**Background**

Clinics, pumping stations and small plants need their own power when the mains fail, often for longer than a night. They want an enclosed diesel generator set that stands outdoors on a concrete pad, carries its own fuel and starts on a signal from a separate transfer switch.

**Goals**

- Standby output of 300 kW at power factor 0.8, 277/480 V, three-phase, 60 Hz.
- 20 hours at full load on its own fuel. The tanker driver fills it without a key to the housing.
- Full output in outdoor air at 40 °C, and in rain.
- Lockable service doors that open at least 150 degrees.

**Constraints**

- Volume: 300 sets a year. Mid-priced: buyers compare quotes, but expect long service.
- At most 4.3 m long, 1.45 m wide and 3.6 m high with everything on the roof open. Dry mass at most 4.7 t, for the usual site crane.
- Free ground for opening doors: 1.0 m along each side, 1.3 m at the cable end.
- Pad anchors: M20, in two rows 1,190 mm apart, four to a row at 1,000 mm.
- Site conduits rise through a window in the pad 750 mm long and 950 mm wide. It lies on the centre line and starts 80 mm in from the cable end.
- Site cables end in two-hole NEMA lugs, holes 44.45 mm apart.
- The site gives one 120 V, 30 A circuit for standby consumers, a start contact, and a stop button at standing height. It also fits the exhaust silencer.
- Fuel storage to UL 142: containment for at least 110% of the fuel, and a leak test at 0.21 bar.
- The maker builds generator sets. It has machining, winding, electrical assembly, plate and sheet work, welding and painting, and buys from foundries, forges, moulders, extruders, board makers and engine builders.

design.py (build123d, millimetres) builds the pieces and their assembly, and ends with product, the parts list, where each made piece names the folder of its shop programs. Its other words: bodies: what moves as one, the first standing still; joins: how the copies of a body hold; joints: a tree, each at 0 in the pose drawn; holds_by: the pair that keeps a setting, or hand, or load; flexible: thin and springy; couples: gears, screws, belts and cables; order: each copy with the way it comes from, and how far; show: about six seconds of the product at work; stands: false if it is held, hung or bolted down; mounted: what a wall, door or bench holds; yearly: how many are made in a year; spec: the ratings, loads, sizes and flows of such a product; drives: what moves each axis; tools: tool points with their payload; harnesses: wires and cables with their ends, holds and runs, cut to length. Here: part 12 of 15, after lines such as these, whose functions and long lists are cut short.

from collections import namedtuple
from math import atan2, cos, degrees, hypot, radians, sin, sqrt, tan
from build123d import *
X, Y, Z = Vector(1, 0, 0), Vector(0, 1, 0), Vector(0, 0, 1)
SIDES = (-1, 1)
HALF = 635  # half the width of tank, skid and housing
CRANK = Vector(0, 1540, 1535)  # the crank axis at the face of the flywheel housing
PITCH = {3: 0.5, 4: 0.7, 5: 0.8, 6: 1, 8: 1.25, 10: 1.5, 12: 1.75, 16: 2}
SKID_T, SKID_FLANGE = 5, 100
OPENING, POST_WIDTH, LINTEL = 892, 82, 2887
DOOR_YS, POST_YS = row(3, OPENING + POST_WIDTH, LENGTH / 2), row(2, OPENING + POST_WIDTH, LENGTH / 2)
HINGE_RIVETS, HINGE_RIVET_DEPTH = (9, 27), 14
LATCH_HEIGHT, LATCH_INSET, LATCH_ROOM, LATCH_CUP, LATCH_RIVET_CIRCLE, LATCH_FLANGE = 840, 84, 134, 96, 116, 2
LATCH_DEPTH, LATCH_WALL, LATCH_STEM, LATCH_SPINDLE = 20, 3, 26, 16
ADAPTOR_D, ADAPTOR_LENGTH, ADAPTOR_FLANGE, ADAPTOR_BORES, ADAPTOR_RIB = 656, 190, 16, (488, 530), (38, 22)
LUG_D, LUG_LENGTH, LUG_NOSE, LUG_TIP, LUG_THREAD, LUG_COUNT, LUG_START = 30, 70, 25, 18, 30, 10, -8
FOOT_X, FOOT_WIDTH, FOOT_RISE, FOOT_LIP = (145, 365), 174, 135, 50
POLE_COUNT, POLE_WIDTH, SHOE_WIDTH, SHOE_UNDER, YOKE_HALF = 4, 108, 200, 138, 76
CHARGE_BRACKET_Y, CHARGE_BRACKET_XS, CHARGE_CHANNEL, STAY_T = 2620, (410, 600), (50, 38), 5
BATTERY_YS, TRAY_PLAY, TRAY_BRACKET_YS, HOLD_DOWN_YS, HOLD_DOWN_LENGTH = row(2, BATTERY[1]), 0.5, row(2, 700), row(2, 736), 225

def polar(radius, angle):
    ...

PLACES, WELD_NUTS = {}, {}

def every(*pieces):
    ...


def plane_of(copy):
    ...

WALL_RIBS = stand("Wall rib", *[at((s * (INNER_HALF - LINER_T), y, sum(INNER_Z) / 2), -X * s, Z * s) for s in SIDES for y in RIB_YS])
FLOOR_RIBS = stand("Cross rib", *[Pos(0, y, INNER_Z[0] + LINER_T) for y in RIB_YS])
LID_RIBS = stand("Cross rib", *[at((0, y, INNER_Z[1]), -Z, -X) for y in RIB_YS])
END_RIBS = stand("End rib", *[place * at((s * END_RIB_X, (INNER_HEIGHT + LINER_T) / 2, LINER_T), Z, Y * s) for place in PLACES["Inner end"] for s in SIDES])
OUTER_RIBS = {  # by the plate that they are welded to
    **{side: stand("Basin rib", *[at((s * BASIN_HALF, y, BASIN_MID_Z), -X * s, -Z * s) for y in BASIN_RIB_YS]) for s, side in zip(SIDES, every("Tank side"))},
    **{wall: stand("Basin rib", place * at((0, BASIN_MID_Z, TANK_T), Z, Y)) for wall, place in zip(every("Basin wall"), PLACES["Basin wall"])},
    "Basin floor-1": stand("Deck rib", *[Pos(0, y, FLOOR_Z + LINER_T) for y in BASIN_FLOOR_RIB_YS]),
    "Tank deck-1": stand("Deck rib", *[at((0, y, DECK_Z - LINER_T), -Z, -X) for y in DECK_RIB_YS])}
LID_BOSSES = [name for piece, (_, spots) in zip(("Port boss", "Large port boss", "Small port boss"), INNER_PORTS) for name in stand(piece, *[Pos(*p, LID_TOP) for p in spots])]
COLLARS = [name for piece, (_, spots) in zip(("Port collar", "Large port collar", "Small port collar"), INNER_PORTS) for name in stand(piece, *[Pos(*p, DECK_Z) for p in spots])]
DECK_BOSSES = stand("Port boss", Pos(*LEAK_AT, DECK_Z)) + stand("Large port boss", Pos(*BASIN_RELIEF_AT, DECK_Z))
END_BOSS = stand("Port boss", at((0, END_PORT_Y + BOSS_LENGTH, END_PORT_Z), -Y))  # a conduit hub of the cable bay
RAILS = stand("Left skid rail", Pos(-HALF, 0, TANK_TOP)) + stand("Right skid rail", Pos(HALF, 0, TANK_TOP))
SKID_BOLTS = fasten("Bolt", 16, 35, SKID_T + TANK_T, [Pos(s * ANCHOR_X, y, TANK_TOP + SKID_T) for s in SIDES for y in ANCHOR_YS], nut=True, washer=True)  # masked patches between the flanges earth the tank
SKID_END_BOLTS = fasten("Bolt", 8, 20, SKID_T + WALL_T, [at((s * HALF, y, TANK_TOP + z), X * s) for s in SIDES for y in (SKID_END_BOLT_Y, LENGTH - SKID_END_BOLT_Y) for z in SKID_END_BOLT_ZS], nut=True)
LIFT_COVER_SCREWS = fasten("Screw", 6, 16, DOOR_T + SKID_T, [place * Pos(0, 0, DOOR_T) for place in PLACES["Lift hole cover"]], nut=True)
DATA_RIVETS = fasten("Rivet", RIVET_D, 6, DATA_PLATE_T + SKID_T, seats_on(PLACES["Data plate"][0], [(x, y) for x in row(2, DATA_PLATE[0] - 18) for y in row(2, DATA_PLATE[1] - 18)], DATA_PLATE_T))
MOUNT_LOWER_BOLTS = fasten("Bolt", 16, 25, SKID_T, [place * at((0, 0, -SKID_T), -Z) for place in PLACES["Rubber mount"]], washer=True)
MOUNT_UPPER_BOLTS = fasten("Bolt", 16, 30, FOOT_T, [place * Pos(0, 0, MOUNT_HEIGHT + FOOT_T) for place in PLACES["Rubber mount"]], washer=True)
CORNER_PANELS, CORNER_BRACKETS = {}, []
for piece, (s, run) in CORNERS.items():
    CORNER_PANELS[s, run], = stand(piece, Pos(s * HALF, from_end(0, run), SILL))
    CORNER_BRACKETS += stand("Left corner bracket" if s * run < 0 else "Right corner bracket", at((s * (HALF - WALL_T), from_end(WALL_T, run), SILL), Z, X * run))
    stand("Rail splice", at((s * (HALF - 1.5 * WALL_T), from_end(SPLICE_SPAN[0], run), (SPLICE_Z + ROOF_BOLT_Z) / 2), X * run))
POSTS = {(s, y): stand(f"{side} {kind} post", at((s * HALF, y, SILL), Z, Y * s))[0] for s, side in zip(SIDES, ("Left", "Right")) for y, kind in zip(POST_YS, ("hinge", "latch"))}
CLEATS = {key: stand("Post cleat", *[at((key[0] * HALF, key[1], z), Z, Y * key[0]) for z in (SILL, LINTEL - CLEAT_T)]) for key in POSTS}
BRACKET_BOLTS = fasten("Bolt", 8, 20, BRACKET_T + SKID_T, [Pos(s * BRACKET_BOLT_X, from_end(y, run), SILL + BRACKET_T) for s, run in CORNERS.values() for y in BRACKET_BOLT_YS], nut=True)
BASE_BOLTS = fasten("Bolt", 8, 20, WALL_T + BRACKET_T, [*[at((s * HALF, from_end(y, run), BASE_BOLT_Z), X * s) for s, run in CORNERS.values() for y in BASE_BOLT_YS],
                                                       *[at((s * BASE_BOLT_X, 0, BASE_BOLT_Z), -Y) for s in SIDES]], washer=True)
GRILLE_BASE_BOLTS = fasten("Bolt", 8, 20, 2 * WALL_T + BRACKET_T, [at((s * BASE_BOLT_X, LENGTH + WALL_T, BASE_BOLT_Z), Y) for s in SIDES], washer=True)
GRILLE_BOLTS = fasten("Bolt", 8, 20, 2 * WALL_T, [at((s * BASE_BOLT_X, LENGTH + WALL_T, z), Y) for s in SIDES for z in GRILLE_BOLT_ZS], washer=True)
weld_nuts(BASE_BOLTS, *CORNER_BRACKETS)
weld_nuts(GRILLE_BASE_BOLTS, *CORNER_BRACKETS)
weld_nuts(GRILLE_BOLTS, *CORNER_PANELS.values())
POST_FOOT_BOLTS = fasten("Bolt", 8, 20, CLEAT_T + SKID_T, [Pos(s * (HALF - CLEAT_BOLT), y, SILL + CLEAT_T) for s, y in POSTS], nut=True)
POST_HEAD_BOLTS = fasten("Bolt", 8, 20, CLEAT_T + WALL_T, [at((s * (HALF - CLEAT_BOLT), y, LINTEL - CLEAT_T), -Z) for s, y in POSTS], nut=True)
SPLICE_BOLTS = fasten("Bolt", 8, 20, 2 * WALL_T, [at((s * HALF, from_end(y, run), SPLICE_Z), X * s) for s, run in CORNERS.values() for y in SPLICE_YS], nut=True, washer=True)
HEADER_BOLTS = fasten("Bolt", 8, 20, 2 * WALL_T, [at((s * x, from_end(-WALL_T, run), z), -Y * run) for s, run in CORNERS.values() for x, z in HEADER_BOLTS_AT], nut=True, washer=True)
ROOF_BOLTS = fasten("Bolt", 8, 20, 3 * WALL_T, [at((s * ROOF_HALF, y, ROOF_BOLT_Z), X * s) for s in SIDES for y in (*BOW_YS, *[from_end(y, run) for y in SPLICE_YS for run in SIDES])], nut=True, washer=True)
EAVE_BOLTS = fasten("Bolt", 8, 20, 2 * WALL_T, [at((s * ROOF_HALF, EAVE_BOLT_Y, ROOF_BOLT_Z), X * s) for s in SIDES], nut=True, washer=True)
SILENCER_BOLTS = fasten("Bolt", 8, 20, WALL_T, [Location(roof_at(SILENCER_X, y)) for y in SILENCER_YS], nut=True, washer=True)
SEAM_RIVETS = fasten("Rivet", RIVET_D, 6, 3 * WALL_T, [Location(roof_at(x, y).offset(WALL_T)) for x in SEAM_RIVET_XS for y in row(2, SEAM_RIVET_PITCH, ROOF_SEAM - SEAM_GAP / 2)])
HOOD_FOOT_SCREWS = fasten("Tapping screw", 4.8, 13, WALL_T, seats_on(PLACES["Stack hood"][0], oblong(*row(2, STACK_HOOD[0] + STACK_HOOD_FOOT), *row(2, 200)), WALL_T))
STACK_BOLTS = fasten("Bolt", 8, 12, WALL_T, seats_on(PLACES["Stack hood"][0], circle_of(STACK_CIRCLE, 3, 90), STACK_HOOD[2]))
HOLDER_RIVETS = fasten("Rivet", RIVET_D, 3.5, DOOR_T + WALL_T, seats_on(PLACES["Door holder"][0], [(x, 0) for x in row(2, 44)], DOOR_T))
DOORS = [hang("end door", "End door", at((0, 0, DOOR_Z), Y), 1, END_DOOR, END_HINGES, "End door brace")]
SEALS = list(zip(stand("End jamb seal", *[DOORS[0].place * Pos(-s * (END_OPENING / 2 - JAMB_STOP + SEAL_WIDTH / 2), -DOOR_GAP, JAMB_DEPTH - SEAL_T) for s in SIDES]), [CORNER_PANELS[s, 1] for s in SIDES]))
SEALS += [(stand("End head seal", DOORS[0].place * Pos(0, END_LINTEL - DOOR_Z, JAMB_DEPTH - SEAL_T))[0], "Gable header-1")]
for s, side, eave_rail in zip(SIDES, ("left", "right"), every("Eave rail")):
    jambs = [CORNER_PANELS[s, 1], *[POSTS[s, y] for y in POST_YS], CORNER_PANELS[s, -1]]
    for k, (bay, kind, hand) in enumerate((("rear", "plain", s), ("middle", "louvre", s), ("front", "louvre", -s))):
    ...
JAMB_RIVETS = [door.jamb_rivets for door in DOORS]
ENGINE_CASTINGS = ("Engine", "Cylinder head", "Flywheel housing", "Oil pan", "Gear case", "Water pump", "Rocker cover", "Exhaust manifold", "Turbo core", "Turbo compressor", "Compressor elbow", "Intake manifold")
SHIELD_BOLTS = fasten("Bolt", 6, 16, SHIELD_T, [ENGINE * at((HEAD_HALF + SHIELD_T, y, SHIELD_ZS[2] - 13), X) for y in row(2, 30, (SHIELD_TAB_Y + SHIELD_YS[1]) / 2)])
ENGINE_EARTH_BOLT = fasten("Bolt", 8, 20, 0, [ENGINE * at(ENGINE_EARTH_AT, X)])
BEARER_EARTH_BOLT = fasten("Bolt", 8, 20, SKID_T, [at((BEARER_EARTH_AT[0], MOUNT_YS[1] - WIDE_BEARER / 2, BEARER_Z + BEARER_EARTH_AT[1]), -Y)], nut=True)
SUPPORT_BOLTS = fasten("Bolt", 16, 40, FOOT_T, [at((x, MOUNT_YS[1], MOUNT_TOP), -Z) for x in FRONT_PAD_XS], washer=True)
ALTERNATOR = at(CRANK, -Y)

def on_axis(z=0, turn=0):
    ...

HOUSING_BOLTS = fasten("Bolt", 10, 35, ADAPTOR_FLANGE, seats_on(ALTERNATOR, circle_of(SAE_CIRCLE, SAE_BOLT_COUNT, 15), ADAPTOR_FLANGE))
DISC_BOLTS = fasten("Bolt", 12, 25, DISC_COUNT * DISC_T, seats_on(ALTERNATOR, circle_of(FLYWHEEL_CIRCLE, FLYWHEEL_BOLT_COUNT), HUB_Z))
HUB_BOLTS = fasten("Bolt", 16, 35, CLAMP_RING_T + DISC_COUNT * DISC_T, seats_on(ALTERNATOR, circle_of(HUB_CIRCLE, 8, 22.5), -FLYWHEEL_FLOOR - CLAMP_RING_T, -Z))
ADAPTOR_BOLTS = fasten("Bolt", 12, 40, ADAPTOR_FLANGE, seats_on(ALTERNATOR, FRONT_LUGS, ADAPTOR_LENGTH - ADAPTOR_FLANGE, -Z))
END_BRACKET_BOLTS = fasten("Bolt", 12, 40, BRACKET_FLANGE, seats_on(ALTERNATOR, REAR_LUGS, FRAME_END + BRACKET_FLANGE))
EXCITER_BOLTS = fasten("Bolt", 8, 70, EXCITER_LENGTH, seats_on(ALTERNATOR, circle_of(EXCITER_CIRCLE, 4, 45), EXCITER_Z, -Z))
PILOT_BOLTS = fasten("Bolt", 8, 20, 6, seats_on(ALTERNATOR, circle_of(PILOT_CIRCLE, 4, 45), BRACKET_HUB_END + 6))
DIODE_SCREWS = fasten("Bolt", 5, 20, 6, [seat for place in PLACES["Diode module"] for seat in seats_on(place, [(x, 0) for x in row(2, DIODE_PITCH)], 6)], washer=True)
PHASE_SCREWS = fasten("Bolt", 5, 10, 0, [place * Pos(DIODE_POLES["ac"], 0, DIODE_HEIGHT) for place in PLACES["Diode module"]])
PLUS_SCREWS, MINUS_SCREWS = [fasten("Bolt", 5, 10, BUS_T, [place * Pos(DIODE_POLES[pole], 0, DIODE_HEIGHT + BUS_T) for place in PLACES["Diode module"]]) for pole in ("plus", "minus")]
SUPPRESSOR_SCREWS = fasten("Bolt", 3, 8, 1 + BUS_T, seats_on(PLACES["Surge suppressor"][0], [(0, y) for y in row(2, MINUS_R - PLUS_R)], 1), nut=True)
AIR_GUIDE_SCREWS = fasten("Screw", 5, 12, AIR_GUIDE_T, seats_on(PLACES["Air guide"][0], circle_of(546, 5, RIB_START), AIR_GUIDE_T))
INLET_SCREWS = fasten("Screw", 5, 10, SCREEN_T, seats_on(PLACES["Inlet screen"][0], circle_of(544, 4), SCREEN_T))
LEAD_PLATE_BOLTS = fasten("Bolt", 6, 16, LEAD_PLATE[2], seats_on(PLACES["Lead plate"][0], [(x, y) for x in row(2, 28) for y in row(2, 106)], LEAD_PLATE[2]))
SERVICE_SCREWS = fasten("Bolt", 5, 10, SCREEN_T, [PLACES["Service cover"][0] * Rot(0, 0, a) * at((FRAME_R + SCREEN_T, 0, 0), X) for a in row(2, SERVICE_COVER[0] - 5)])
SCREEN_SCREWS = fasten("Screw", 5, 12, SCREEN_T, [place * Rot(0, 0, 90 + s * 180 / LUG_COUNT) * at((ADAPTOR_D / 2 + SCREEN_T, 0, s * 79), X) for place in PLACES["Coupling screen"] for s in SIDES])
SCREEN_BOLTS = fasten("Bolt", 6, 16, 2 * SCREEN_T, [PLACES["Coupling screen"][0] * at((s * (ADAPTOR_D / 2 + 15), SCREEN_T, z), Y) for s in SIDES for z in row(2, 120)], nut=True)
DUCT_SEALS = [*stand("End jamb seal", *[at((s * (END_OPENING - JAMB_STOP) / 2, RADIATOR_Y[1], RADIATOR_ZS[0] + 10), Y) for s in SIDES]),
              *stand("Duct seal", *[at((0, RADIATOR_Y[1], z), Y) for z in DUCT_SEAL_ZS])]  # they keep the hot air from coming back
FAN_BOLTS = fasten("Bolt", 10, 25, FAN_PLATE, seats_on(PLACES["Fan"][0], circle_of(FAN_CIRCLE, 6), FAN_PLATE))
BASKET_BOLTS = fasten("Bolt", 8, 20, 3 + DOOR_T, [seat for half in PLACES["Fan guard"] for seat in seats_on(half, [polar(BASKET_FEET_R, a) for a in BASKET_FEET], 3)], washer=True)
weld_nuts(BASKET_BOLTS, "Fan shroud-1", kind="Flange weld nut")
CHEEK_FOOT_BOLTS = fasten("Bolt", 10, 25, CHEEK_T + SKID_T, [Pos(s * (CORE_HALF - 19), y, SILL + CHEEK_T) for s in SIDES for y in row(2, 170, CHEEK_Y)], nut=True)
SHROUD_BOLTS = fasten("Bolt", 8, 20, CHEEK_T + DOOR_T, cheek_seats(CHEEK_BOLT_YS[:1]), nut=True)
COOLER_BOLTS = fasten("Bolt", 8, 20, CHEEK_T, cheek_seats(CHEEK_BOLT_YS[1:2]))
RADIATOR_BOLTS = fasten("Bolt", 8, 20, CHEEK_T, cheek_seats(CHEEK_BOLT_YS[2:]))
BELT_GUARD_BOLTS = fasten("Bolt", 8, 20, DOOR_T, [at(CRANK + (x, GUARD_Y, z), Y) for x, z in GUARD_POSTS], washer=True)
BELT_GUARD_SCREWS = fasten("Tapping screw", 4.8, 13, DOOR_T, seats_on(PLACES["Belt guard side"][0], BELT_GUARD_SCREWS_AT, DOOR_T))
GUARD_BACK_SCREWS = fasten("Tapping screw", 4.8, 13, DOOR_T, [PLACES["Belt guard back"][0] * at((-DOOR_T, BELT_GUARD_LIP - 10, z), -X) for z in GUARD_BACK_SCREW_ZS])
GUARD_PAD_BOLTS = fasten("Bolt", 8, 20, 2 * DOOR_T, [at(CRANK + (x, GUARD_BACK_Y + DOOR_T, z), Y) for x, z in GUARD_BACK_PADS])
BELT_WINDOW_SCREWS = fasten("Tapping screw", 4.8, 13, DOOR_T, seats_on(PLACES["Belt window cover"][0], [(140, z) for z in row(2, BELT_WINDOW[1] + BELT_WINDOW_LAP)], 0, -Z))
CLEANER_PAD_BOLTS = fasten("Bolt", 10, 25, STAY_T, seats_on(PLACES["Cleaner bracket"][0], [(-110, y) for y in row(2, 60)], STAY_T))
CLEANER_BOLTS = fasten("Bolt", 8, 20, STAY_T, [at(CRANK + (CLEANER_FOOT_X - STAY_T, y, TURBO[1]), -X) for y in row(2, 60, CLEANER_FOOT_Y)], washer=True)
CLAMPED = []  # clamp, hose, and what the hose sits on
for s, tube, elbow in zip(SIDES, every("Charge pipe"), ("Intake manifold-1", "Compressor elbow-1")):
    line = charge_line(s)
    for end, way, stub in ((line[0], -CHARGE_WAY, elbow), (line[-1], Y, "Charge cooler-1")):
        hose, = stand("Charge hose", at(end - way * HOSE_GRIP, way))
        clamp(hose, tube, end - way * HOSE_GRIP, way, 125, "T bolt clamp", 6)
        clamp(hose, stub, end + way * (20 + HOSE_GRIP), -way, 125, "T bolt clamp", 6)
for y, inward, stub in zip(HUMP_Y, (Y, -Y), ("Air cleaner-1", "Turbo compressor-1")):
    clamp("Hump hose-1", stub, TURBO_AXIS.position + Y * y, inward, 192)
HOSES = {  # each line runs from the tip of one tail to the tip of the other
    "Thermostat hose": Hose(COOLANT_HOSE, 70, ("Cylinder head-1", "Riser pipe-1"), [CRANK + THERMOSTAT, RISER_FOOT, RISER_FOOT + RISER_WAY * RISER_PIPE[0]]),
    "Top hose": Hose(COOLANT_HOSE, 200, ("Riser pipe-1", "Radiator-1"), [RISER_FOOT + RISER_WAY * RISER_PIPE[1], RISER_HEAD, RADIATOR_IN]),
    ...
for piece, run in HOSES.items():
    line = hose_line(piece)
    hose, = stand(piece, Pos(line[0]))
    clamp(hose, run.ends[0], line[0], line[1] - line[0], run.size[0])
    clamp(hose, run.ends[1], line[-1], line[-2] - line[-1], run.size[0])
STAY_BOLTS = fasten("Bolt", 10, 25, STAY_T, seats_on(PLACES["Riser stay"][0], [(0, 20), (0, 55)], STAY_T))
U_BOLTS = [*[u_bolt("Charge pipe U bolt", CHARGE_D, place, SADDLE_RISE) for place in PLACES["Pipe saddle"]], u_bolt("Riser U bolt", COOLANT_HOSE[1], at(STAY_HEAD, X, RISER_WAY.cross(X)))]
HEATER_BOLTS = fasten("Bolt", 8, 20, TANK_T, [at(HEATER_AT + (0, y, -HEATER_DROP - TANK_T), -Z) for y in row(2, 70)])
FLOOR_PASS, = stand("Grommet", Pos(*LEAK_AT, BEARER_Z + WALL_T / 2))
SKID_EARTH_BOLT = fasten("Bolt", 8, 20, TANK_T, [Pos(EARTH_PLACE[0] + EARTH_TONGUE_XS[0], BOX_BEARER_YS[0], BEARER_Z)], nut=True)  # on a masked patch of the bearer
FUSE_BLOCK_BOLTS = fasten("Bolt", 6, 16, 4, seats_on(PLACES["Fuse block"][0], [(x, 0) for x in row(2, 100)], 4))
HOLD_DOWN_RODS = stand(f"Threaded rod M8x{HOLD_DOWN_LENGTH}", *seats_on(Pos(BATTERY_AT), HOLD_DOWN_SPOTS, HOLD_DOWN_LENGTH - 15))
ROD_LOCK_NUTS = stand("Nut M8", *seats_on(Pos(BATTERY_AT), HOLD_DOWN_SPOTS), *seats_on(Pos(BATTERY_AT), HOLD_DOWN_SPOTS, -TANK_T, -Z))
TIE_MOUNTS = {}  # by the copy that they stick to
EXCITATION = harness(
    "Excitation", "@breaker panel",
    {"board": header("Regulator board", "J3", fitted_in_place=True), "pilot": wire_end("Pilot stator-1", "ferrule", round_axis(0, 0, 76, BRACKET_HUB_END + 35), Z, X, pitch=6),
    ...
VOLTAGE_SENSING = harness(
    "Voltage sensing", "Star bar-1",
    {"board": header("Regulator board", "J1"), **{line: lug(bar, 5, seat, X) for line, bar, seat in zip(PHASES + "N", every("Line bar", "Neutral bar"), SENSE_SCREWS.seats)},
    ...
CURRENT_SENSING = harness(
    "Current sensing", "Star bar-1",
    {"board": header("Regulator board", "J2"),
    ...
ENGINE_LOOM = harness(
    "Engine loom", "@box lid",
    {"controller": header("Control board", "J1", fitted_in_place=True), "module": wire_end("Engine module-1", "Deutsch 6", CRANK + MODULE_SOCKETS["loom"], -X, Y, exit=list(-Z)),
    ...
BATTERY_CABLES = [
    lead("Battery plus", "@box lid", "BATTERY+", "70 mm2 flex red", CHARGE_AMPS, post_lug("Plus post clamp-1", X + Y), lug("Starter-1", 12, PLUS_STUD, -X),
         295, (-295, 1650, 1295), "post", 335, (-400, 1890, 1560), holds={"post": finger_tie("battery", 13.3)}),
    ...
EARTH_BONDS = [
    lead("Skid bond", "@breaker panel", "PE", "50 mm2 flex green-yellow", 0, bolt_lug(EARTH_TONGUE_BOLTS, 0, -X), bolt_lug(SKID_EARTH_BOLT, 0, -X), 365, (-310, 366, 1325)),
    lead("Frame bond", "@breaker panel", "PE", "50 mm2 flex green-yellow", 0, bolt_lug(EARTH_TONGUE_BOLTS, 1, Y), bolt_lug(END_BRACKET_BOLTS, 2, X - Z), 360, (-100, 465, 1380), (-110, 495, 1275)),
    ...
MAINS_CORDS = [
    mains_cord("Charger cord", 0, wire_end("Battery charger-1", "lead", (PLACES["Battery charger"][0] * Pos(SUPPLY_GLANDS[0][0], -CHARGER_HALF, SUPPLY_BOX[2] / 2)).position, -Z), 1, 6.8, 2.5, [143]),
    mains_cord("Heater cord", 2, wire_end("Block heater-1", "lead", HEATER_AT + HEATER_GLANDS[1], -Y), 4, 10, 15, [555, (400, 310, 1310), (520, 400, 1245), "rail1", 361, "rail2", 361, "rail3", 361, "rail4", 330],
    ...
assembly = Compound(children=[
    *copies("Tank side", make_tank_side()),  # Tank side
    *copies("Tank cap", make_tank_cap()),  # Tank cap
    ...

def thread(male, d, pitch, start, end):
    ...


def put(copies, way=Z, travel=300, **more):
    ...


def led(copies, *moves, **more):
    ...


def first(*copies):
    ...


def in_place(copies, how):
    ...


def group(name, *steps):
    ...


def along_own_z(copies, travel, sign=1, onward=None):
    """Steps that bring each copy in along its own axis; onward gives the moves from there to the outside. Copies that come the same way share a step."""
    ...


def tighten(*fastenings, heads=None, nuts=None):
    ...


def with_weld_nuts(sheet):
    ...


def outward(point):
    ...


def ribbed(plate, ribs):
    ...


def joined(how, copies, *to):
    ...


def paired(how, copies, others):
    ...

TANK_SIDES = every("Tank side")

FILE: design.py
TANK_ORDER = [
    first("Basin floor-1"), put(every("Floor bearer"), -Z, 50), put(OUTER_RIBS["Basin floor-1"], Z, 50),
    *[ribbed(plate, OUTER_RIBS[plate]) for plate in every("Tank side", "Basin wall", "Tank deck")], ribbed("Inner end-1", END_RIBS[:2]), ribbed("Inner end-2", END_RIBS[2:]),
    group("inner tank", first("Inner shell-1"), put(every("Tank foot"), -Z, 100), put(every("Baffle"), Z, 900), *[put(f"@{end} with ribs", Z, 900) for end in every("Inner end")],
          put(WALL_RIBS + FLOOR_RIBS, Z, 900), put(every("Cross stay", "Upright stay"), Z, 900), put(LID_RIBS), put("Inner lid-1"), put(LID_BOSSES)),
    put("@inner tank"), *[put(f"@{wall} with ribs", Y * s) for s, wall in zip(SIDES, every("Basin wall"))], put("@Tank deck-1 with ribs"),
    *[put(f"@{side} with ribs", X * s) for s, side in zip(SIDES, TANK_SIDES)], put("Tank end wall-1", -Y), put(END_BOSS, -Y), *along_own_z(every("Tank cap", "Tank upright"), 200, -1),
    put(DECK_BOSSES + COLLARS), put("Port plug-1", -Y, 50),
    put(every("Fill cap", "Fuel gauge", "Tank vent", "Emergency vent", "Level switch", "Leak switch", "Suction tube", "Return tube"), Z, 1100),
    group("skid", first(RAILS[0]), put(every("Box bearer", "Mount bearer", "Battery bracket"), X), put(RAILS[1], X), led("Heater bracket-1", -X * 150, Z * 400), put(every("Pipe bracket", "Box floor")), put(FLOOR_PASS, Z, 30),
          led(TIE_MOUNTS[RAILS[1]], -X * 250, Z * 200), put(TIE_MOUNTS["Mount bearer-1"]), put("Data plate-1", -X, 30), *tighten(DATA_RIVETS), put(every("Rubber mount")), *tighten(MOUNT_LOWER_BOLTS, SKID_EARTH_BOLT),
          *tighten(BEARER_EARTH_BOLT, heads=lambda p: (Z * 300,), nuts=lambda p: (-Z * 300,)),
          put("Block heater-1"), *tighten(HEATER_BOLTS), put("Battery tray-1"), put(HOLD_DOWN_RODS), *along_own_z(ROD_LOCK_NUTS, HOLD_DOWN_LENGTH),
          *along_own_z(every("Skid end"), 80, -1), *tighten(SKID_END_BOLTS, nuts=lambda p: (-outward(p) * SKID_FLANGE, -Z * 400))),
    put("@skid", Z, 400), *tighten(SKID_BOLTS, heads=lambda p: (Y * 40 - outward(p) * SKID_FLANGE, Z * 400), nuts=lambda p: (outward(p) * 100,)),
]


def door_steps(door):
    """The door is dropped on its pins while open. The latch is hooked through its hole, cam first, and turned."""
    out = -Plane(door.place).z_dir
    axis = -out * door.hand
    return [group(door.name, first(door.leaf), *[put(brace, -out, 60) for brace in door.braces], put(door.sockets, Plane(door.place).x_dir * door.hand, 30), *tighten(door.leaf_rivets)),
            led(f"@{door.name}", Z * 30, out * 300, turn={"at": list(door.pivot), "axis": [0, 0, -door.hand], "angle": 120}),
            group(f"{door.name} latch", first(door.housing, door.handle), put(door.cam, -out, 15), *tighten(door.cam_screw)),
            led(f"@{door.name} latch", out * (LATCH_DEPTH + 0.3), plane_of(door.cam).x_dir.cross(axis) * (LATCH_CUP - LATCH_STEM) / 2, out * 60, turn={"at": list(door.latch_at), "axis": list(axis), "angle": 90}),
            *tighten(door.latch_rivets)]


def through_a_doorway(point):
    """The way out from beside a side wall, before the doors are hung."""
    middle = min(DOOR_YS, key=lambda y: abs(y - point.Y))
    y = max(middle - 350, min(middle + 350, point.Y))
    return outward(point) * (HALF - 75 - abs(point.X)), Z * min(0, LINTEL - 60 - point.Z), Y * (y - point.Y), outward(point) * 200


HOUSING_JOINS = [
    *[join for key, post_name in POSTS.items() for join in joined("weld", CLEATS[key], post_name)],
    *paired("weld", every("Rail splice"), 2 * every("Eave rail")),  # spot welds
    *[join for door in DOORS for join in joined("weld", door.braces, door.leaf)],
    *[[rivet, door.sockets[k // len(HINGE_RIVETS)], "stake"] for door in DOORS for k, rivet in enumerate(door.leaf_rivets.screws)],  # the rivets are upset over the hinge leaves
    *[[seal, jamb, "glue"] for seal, jamb in SEALS],
    ["Roof curb-1", "Front roof-1", "weld"], ["Filler plug-1", "Front roof-1", "snap"],
    *joined("glue", "Seam cover-1", "Rear roof-1", "Front roof-1"),  # polyurethane sealant
    *[join for sheet, nuts in WELD_NUTS.items() for join in joined("weld", sheet, *nuts)],  # projection welds
]
HOUSING_ORDER = [
    *[step for bracket in CORNER_BRACKETS for step in (with_weld_nuts(bracket), put(f"@{bracket} with nuts", outward(plane_of(bracket).origin), 100))], *tighten(BRACKET_BOLTS),
    *[step for key, post_name in POSTS.items() for step in (group(post_name[:-2], first(post_name), put(CLEATS[key], -X * key[0], 80)), put(f"@{post_name[:-2]}", X * key[0], 200))],
    *tighten(POST_FOOT_BOLTS, heads=through_a_doorway), put("Door holder-1", X, 30), *tighten(HOLDER_RIVETS),
    put([CORNER_PANELS[s, 1] for s in SIDES], Z, 1900),
    *[step for s in SIDES for step in (with_weld_nuts(CORNER_PANELS[s, -1]), put(f"@{CORNER_PANELS[s, -1]} with nuts", Z, 1900))], *tighten(BASE_BOLTS),
    *[step for k, s in enumerate(SIDES) for step in (group(f"eave {k + 1}", first(f"Eave rail-{k + 1}"), put(every("Rail splice")[k::2], -X * s, 80)), put(f"@eave {k + 1}"))],
    *tighten(SPLICE_BOLTS), *tighten(POST_HEAD_BOLTS, heads=through_a_doorway), *along_own_z(every("Gable header"), 100, -1), *tighten(HEADER_BOLTS),
    put("Outlet grille-1", Y), *tighten(GRILLE_BASE_BOLTS, GRILLE_BOLTS),
    group("front roof", first("Front roof-1"), put("Roof curb-1", Z, 30), *tighten(SILENCER_BOLTS), put("Filler plug-1", Z, 30)),
    put(every("Roof bow")), put("Rear roof-1"), put("@front roof"), *tighten(ROOF_BOLTS, EAVE_BOLTS, nuts=through_a_doorway),
    put("Seam cover-1"), *tighten(SEAM_RIVETS), put("Stack hood-1", Z, 120), *tighten(STACK_BOLTS, HOOD_FOOT_SCREWS),
    put(every("Rain cap collar", "Rain cap flap"), Z, 80),
    *[put(door.pins, -Plane(door.place).z_dir, 60) for door in DOORS], *tighten(*JAMB_RIVETS),
    *along_own_z([seal for seal, _ in SEALS], 80, -1),
    *[step for door in DOORS for step in door_steps(door)],
    *along_own_z(every("Lift hole cover"), 30), *tighten(LIFT_COVER_SCREWS),
]
DOOR_JOINTS = [joint for door in DOORS for joint in (
    {"name": door.name, "type": "hinge", "on": "frame", "moves": door.name, "at": list(door.pivot), "axis": [0, 0, -door.hand], "range": [0, 180], "after": {f"{door.name} latch": 90}, "lifts_off": True},
    {"name": f"{door.name} latch", "type": "hinge", "on": door.name, "moves": f"{door.name} latch", "at": list(door.latch_at), "axis": list(Plane(door.place).z_dir * door.hand), "range": [0, 90], "holds_by": [door.handle, door.housing]})]


ENGINE_NAME = "diesel engine, inline six, 14 L, turbocharged, 339 kW at 1800 rpm, SAE 1 / 14, with 24 V starter and charging alternator"
ENGINE_PARTS = every(*ENGINE_CASTINGS, "Crankshaft", "Engine module", "Oil filter", "Fuel filter", "Starter", "Charging alternator", "Charger pulley", "Fan hub",
                     "Pressure sensor", "Temperature sensor", "Speed pickup", "Drain cock")


def between_ribs(point):
    """The way out of the adaptor through its nearest window."""
    here, pitch = Plane(ALTERNATOR).to_local_coords(point), 360 / LUG_COUNT
    window = LUG_START + pitch * round((degrees(atan2(here.Y, here.X)) - LUG_START) / pitch)
    return -Y * max(0, 56 - here.Z), Plane(ALTERNATOR).from_local_coords((*polar(ADAPTOR_D / 2, window), here.Z)) - point, Plane(on_axis(0, window)).x_dir * 150


RECTIFIER_SCREWS = (DIODE_SCREWS, PHASE_SCREWS, PLUS_SCREWS, MINUS_SCREWS, SUPPRESSOR_SCREWS)
ROTOR = [*every("Crankshaft", "Rotor shaft", "Shaft key", "Rotor core", "Damper bar", "Damper plate", "Coil support", "Pole insulation", "Field coil", "Coil wedge", "Rotor fan", "Drive hub", "Flex disc",
                "Disc clamp ring", "Diode carrier", "Diode module", "Plus ring", "Minus ring", "Surge suppressor", "Exciter armature", "Armature liner", "Armature winding", "Bearing inner ring", "Circlip", "Pilot rotor"),
         *[copy for f in (HUB_BOLTS, DISC_BOLTS, *RECTIFIER_SCREWS) for copy in f.screws + f.nuts]]
ALTERNATOR_JOINS = [
    *joined("weld", every("Frame lug", "Alternator foot", "Lifting eye", "Landing bar", "Core key", "Lead skirt"), "Stator frame-1"),
    *joined("weld", every("Landing bar"), "Stator core-1"),  # at the ramps, once the core is shrunk in against the shoulders; the key takes the torque
    *joined("weld", every("Damper bar"), *every("Damper plate")),  # TIG, with the stack under the press
    *joined("press", every("Rotor core", "Rotor fan", "Drive hub", "Diode carrier", "Exciter armature", "Bearing inner ring", "Pilot rotor"), "Rotor shaft-1"),
    ["Bearing outer ring-1", "Bearing O ring-1", "press"], ["Circlip-1", "Rotor shaft-1", "snap"], ["Grommet-1", "Inlet screen-1", "snap"],
    # the impregnating resin bonds the windings, their insulation and their wedges
    *joined("glue", every("Slot liner", "Slot wedge"), "Stator core-1", "Stator winding-1"), *joined("glue", every("Armature liner"), "Exciter armature-1", "Armature winding-1"),
    *joined("glue", every("Pole insulation", "Damper plate", "Coil support", "Coil wedge"), "Rotor core-1"), *paired("glue", every("Field coil"), every("Pole insulation")),
    *joined("glue", every("Exciter pole wrap"), "Exciter stator-1"), *paired("glue", every("Exciter coil"), every("Exciter pole wrap")),
]
SET_ORDER = [
    group("wound poles", first("Rotor core-1"), put("Damper plate-1", Y, 50), put("Damper plate-2", -Y, 50), put(every("Damper bar", "Coil support"), -Y, 500),
          in_place(every("Pole insulation"), "wound"), in_place(every("Field coil"), "wound"), put(every("Coil wedge")[:POLE_COUNT], Y), put(every("Coil wedge")[POLE_COUNT:], -Y)),
    group("rectifier", first("Diode carrier-1"), put(every("Diode module"), -Y, 150), *tighten(DIODE_SCREWS), group("plus ring", first("Plus ring-1")), put("@plus ring", -Y, 150), put("Minus ring-1", -Y, 150),
          *tighten(PLUS_SCREWS, MINUS_SCREWS), put("Surge suppressor-1", -Y, 150), *tighten(SUPPRESSOR_SCREWS, nuts=lambda p: (plane_of("Surge suppressor-1").y_dir * 80,))),
    group("exciter rotor", first("Exciter armature-1"), put(every("Armature liner"), -Y, 80), in_place("Armature winding-1", "wound")),
    group("rotor", first("Rotor shaft-1"), put(every("Shaft key"), Z, 40), put("@wound poles", -Y, 900), put("@rectifier", -Y, 350), put("@exciter rotor", -Y),
          *tighten(PHASE_SCREWS, heads=lambda p: (Vector(p.X, 0, p.Z - CRANK.Z) * 2,)),
          put(every("Bearing inner ring", "Bearing outer ring"), -Y, 150), put("Circlip-1", -Y, 80), put("Rotor fan-1", Y), put("Drive hub-1", Y),
          *[put(disc, Y, 50) for disc in reversed(every("Flex disc"))], put("Disc clamp ring-1", Y, 50), *tighten(HUB_BOLTS)),
    group("exciter end", first("Exciter stator-1"), in_place(every("Exciter pole wrap"), "wound"), in_place(every("Exciter coil"), "wound"), put("End bracket-1", -Y, 100), *tighten(EXCITER_BOLTS),
          put("Bearing O ring-1", Y, 150), put("Inlet screen-1", -Y, 60), *tighten(INLET_SCREWS), put("Grommet-1", -Y, 30)),
    group("drive end", first("Adaptor-1"), put("Air guide-1", -Y, 30), *tighten(AIR_GUIDE_SCREWS)),
    group("alternator", first("Stator frame-1"), put(every("Landing bar"), Y, 550), *along_own_z(every("Frame lug"), 100, -1), put(every("Alternator foot"), -Z), put(every("Lifting eye", "Lead skirt")),
          put("Stator core-1", Y, 550), put("Core key-1", Y, 600), put(every("Slot liner"), Y, 560), in_place("Stator winding-1", "wound"), put(every("Slot wedge"), Y, 560),
          put("Lead plate-1"), *tighten(LEAD_PLATE_BOLTS), put("@drive end", Y, 50), *tighten(ADAPTOR_BOLTS, heads=between_ribs),
          put("@rotor", Y, 1200), put("@exciter end", -Y), *tighten(END_BRACKET_BOLTS), put(every("Pilot stator", "Pilot rotor"), -Y, 100), *tighten(PILOT_BOLTS),
          put("Service cover-1", plane_of("Service cover-1").x_dir, 100), *tighten(SERVICE_SCREWS)),
    group("engine and alternator", first(*ENGINE_PARTS), in_place(every("Fan belt", "Charger belt"), "wound"), put("Engine support-1", -Z, 100), *tighten(SUPPORT_BOLTS),
          put("Fuse block-1", -X, 100), *tighten(FUSE_BLOCK_BOLTS, ENGINE_EARTH_BOLT), put("Heater thermostat-1"), put("Manifold shield-1", X), *tighten(SHIELD_BOLTS),
          put("@alternator", -Y), *tighten(HOUSING_BOLTS, DISC_BOLTS, heads=between_ribs),
          *[put(half, plane_of(half).y_dir, 400) for half in every("Coupling screen")], *tighten(SCREEN_BOLTS, SCREEN_SCREWS)),
    put("@engine and alternator", Z, 600), *tighten(MOUNT_UPPER_BOLTS, heads=lambda p: (Z * FOOT_LIP, outward(p) * 400)),
]


def leg_threads(d, saddle=0):
    return [thread(True, 8, PITCH[8], (s * (d / 2 + 4), 0, -d / 2 + 10), (s * (d / 2 + 4), 0, -d / 2 - saddle - STAY_T - 12)) for s in SIDES]


COOLING_JOINS = [
    *[join for band, hose, stub in CLAMPED for join in ([band, hose, "clamp"], [hose, stub, "press"])],  # the hose is stretched over its tail
    ["Pipe tab-1", "Charge pipe-2", "weld"], ["Fan ring-1", "Fan shroud-1", "weld"], *joined("glue", DUCT_SEALS, "Radiator-1"),
    *joined("clamp", "V band clamp-1", "Exhaust manifold-1", "Exhaust elbow-1"),
    ["Rain cap collar-1", "Exhaust flex-1", "clamp"],
]
COOLING_ORDER = [
    put("Belt guard back-1", -X, 800), led("Belt guard filler-1", X * 60, Y * 400), *tighten(GUARD_PAD_BOLTS),
    group("belt guard", first("Belt guard-1"), put("Belt guard side-1", X, 30), put("Belt window cover-1", Y, 30), *tighten(BELT_GUARD_SCREWS, BELT_WINDOW_SCREWS)),
    put("@belt guard", Y, 500), *tighten(BELT_GUARD_BOLTS, GUARD_BACK_SCREWS),
    group("shroud", first("Fan shroud-1"), put(["Fan ring-1", *WELD_NUTS["Fan shroud-1"]], Y, 150), *[put(half, -Y, 50) for half in every("Fan guard")], *tighten(BASKET_BOLTS),
          *along_own_z(every("Radiator cheek"), 100), *tighten(SHROUD_BOLTS)),
    put("@shroud", Y, 600), *tighten(CHEEK_FOOT_BOLTS), put("Fan-1", Y, 500), *tighten(FAN_BOLTS),
    put("Charge cooler-1", Y, 400), *tighten(COOLER_BOLTS), put("Radiator-1", Y, 400), *tighten(RADIATOR_BOLTS), put("Coolant level switch-1", -Y, 30), put(DUCT_SEALS, Y),
    put("Cleaner bracket-1"), *tighten(CLEANER_PAD_BOLTS), put(every("Air cleaner", "Air cleaner lid", "Air filter element"), X, 500), *tighten(CLEANER_BOLTS),
    put("Riser stay-1", Z), *tighten(STAY_BOLTS), put("Riser pipe-1", X, 500),
    group("hot charge pipe", first("Charge pipe-2"), put("Pipe tab-1")), put(every("Pipe saddle"), Z, 50),
    *[led(tube, Y * 15 + Z * 42, X * s * 300) for s, tube in zip(SIDES, ("Charge pipe-1", "@hot charge pipe"))],
    *[step for bolt, nuts in U_BOLTS for step in along_own_z([bolt], 150) + along_own_z(nuts, 15)],
    in_place(every(*HOSES, "Charge hose", "Hump hose"), "threaded"), in_place([band for band, _, _ in CLAMPED], "opened"),
    put(every("Exhaust elbow", "Exhaust flex"), X, 400), in_place("V band clamp-1", "opened"),
]
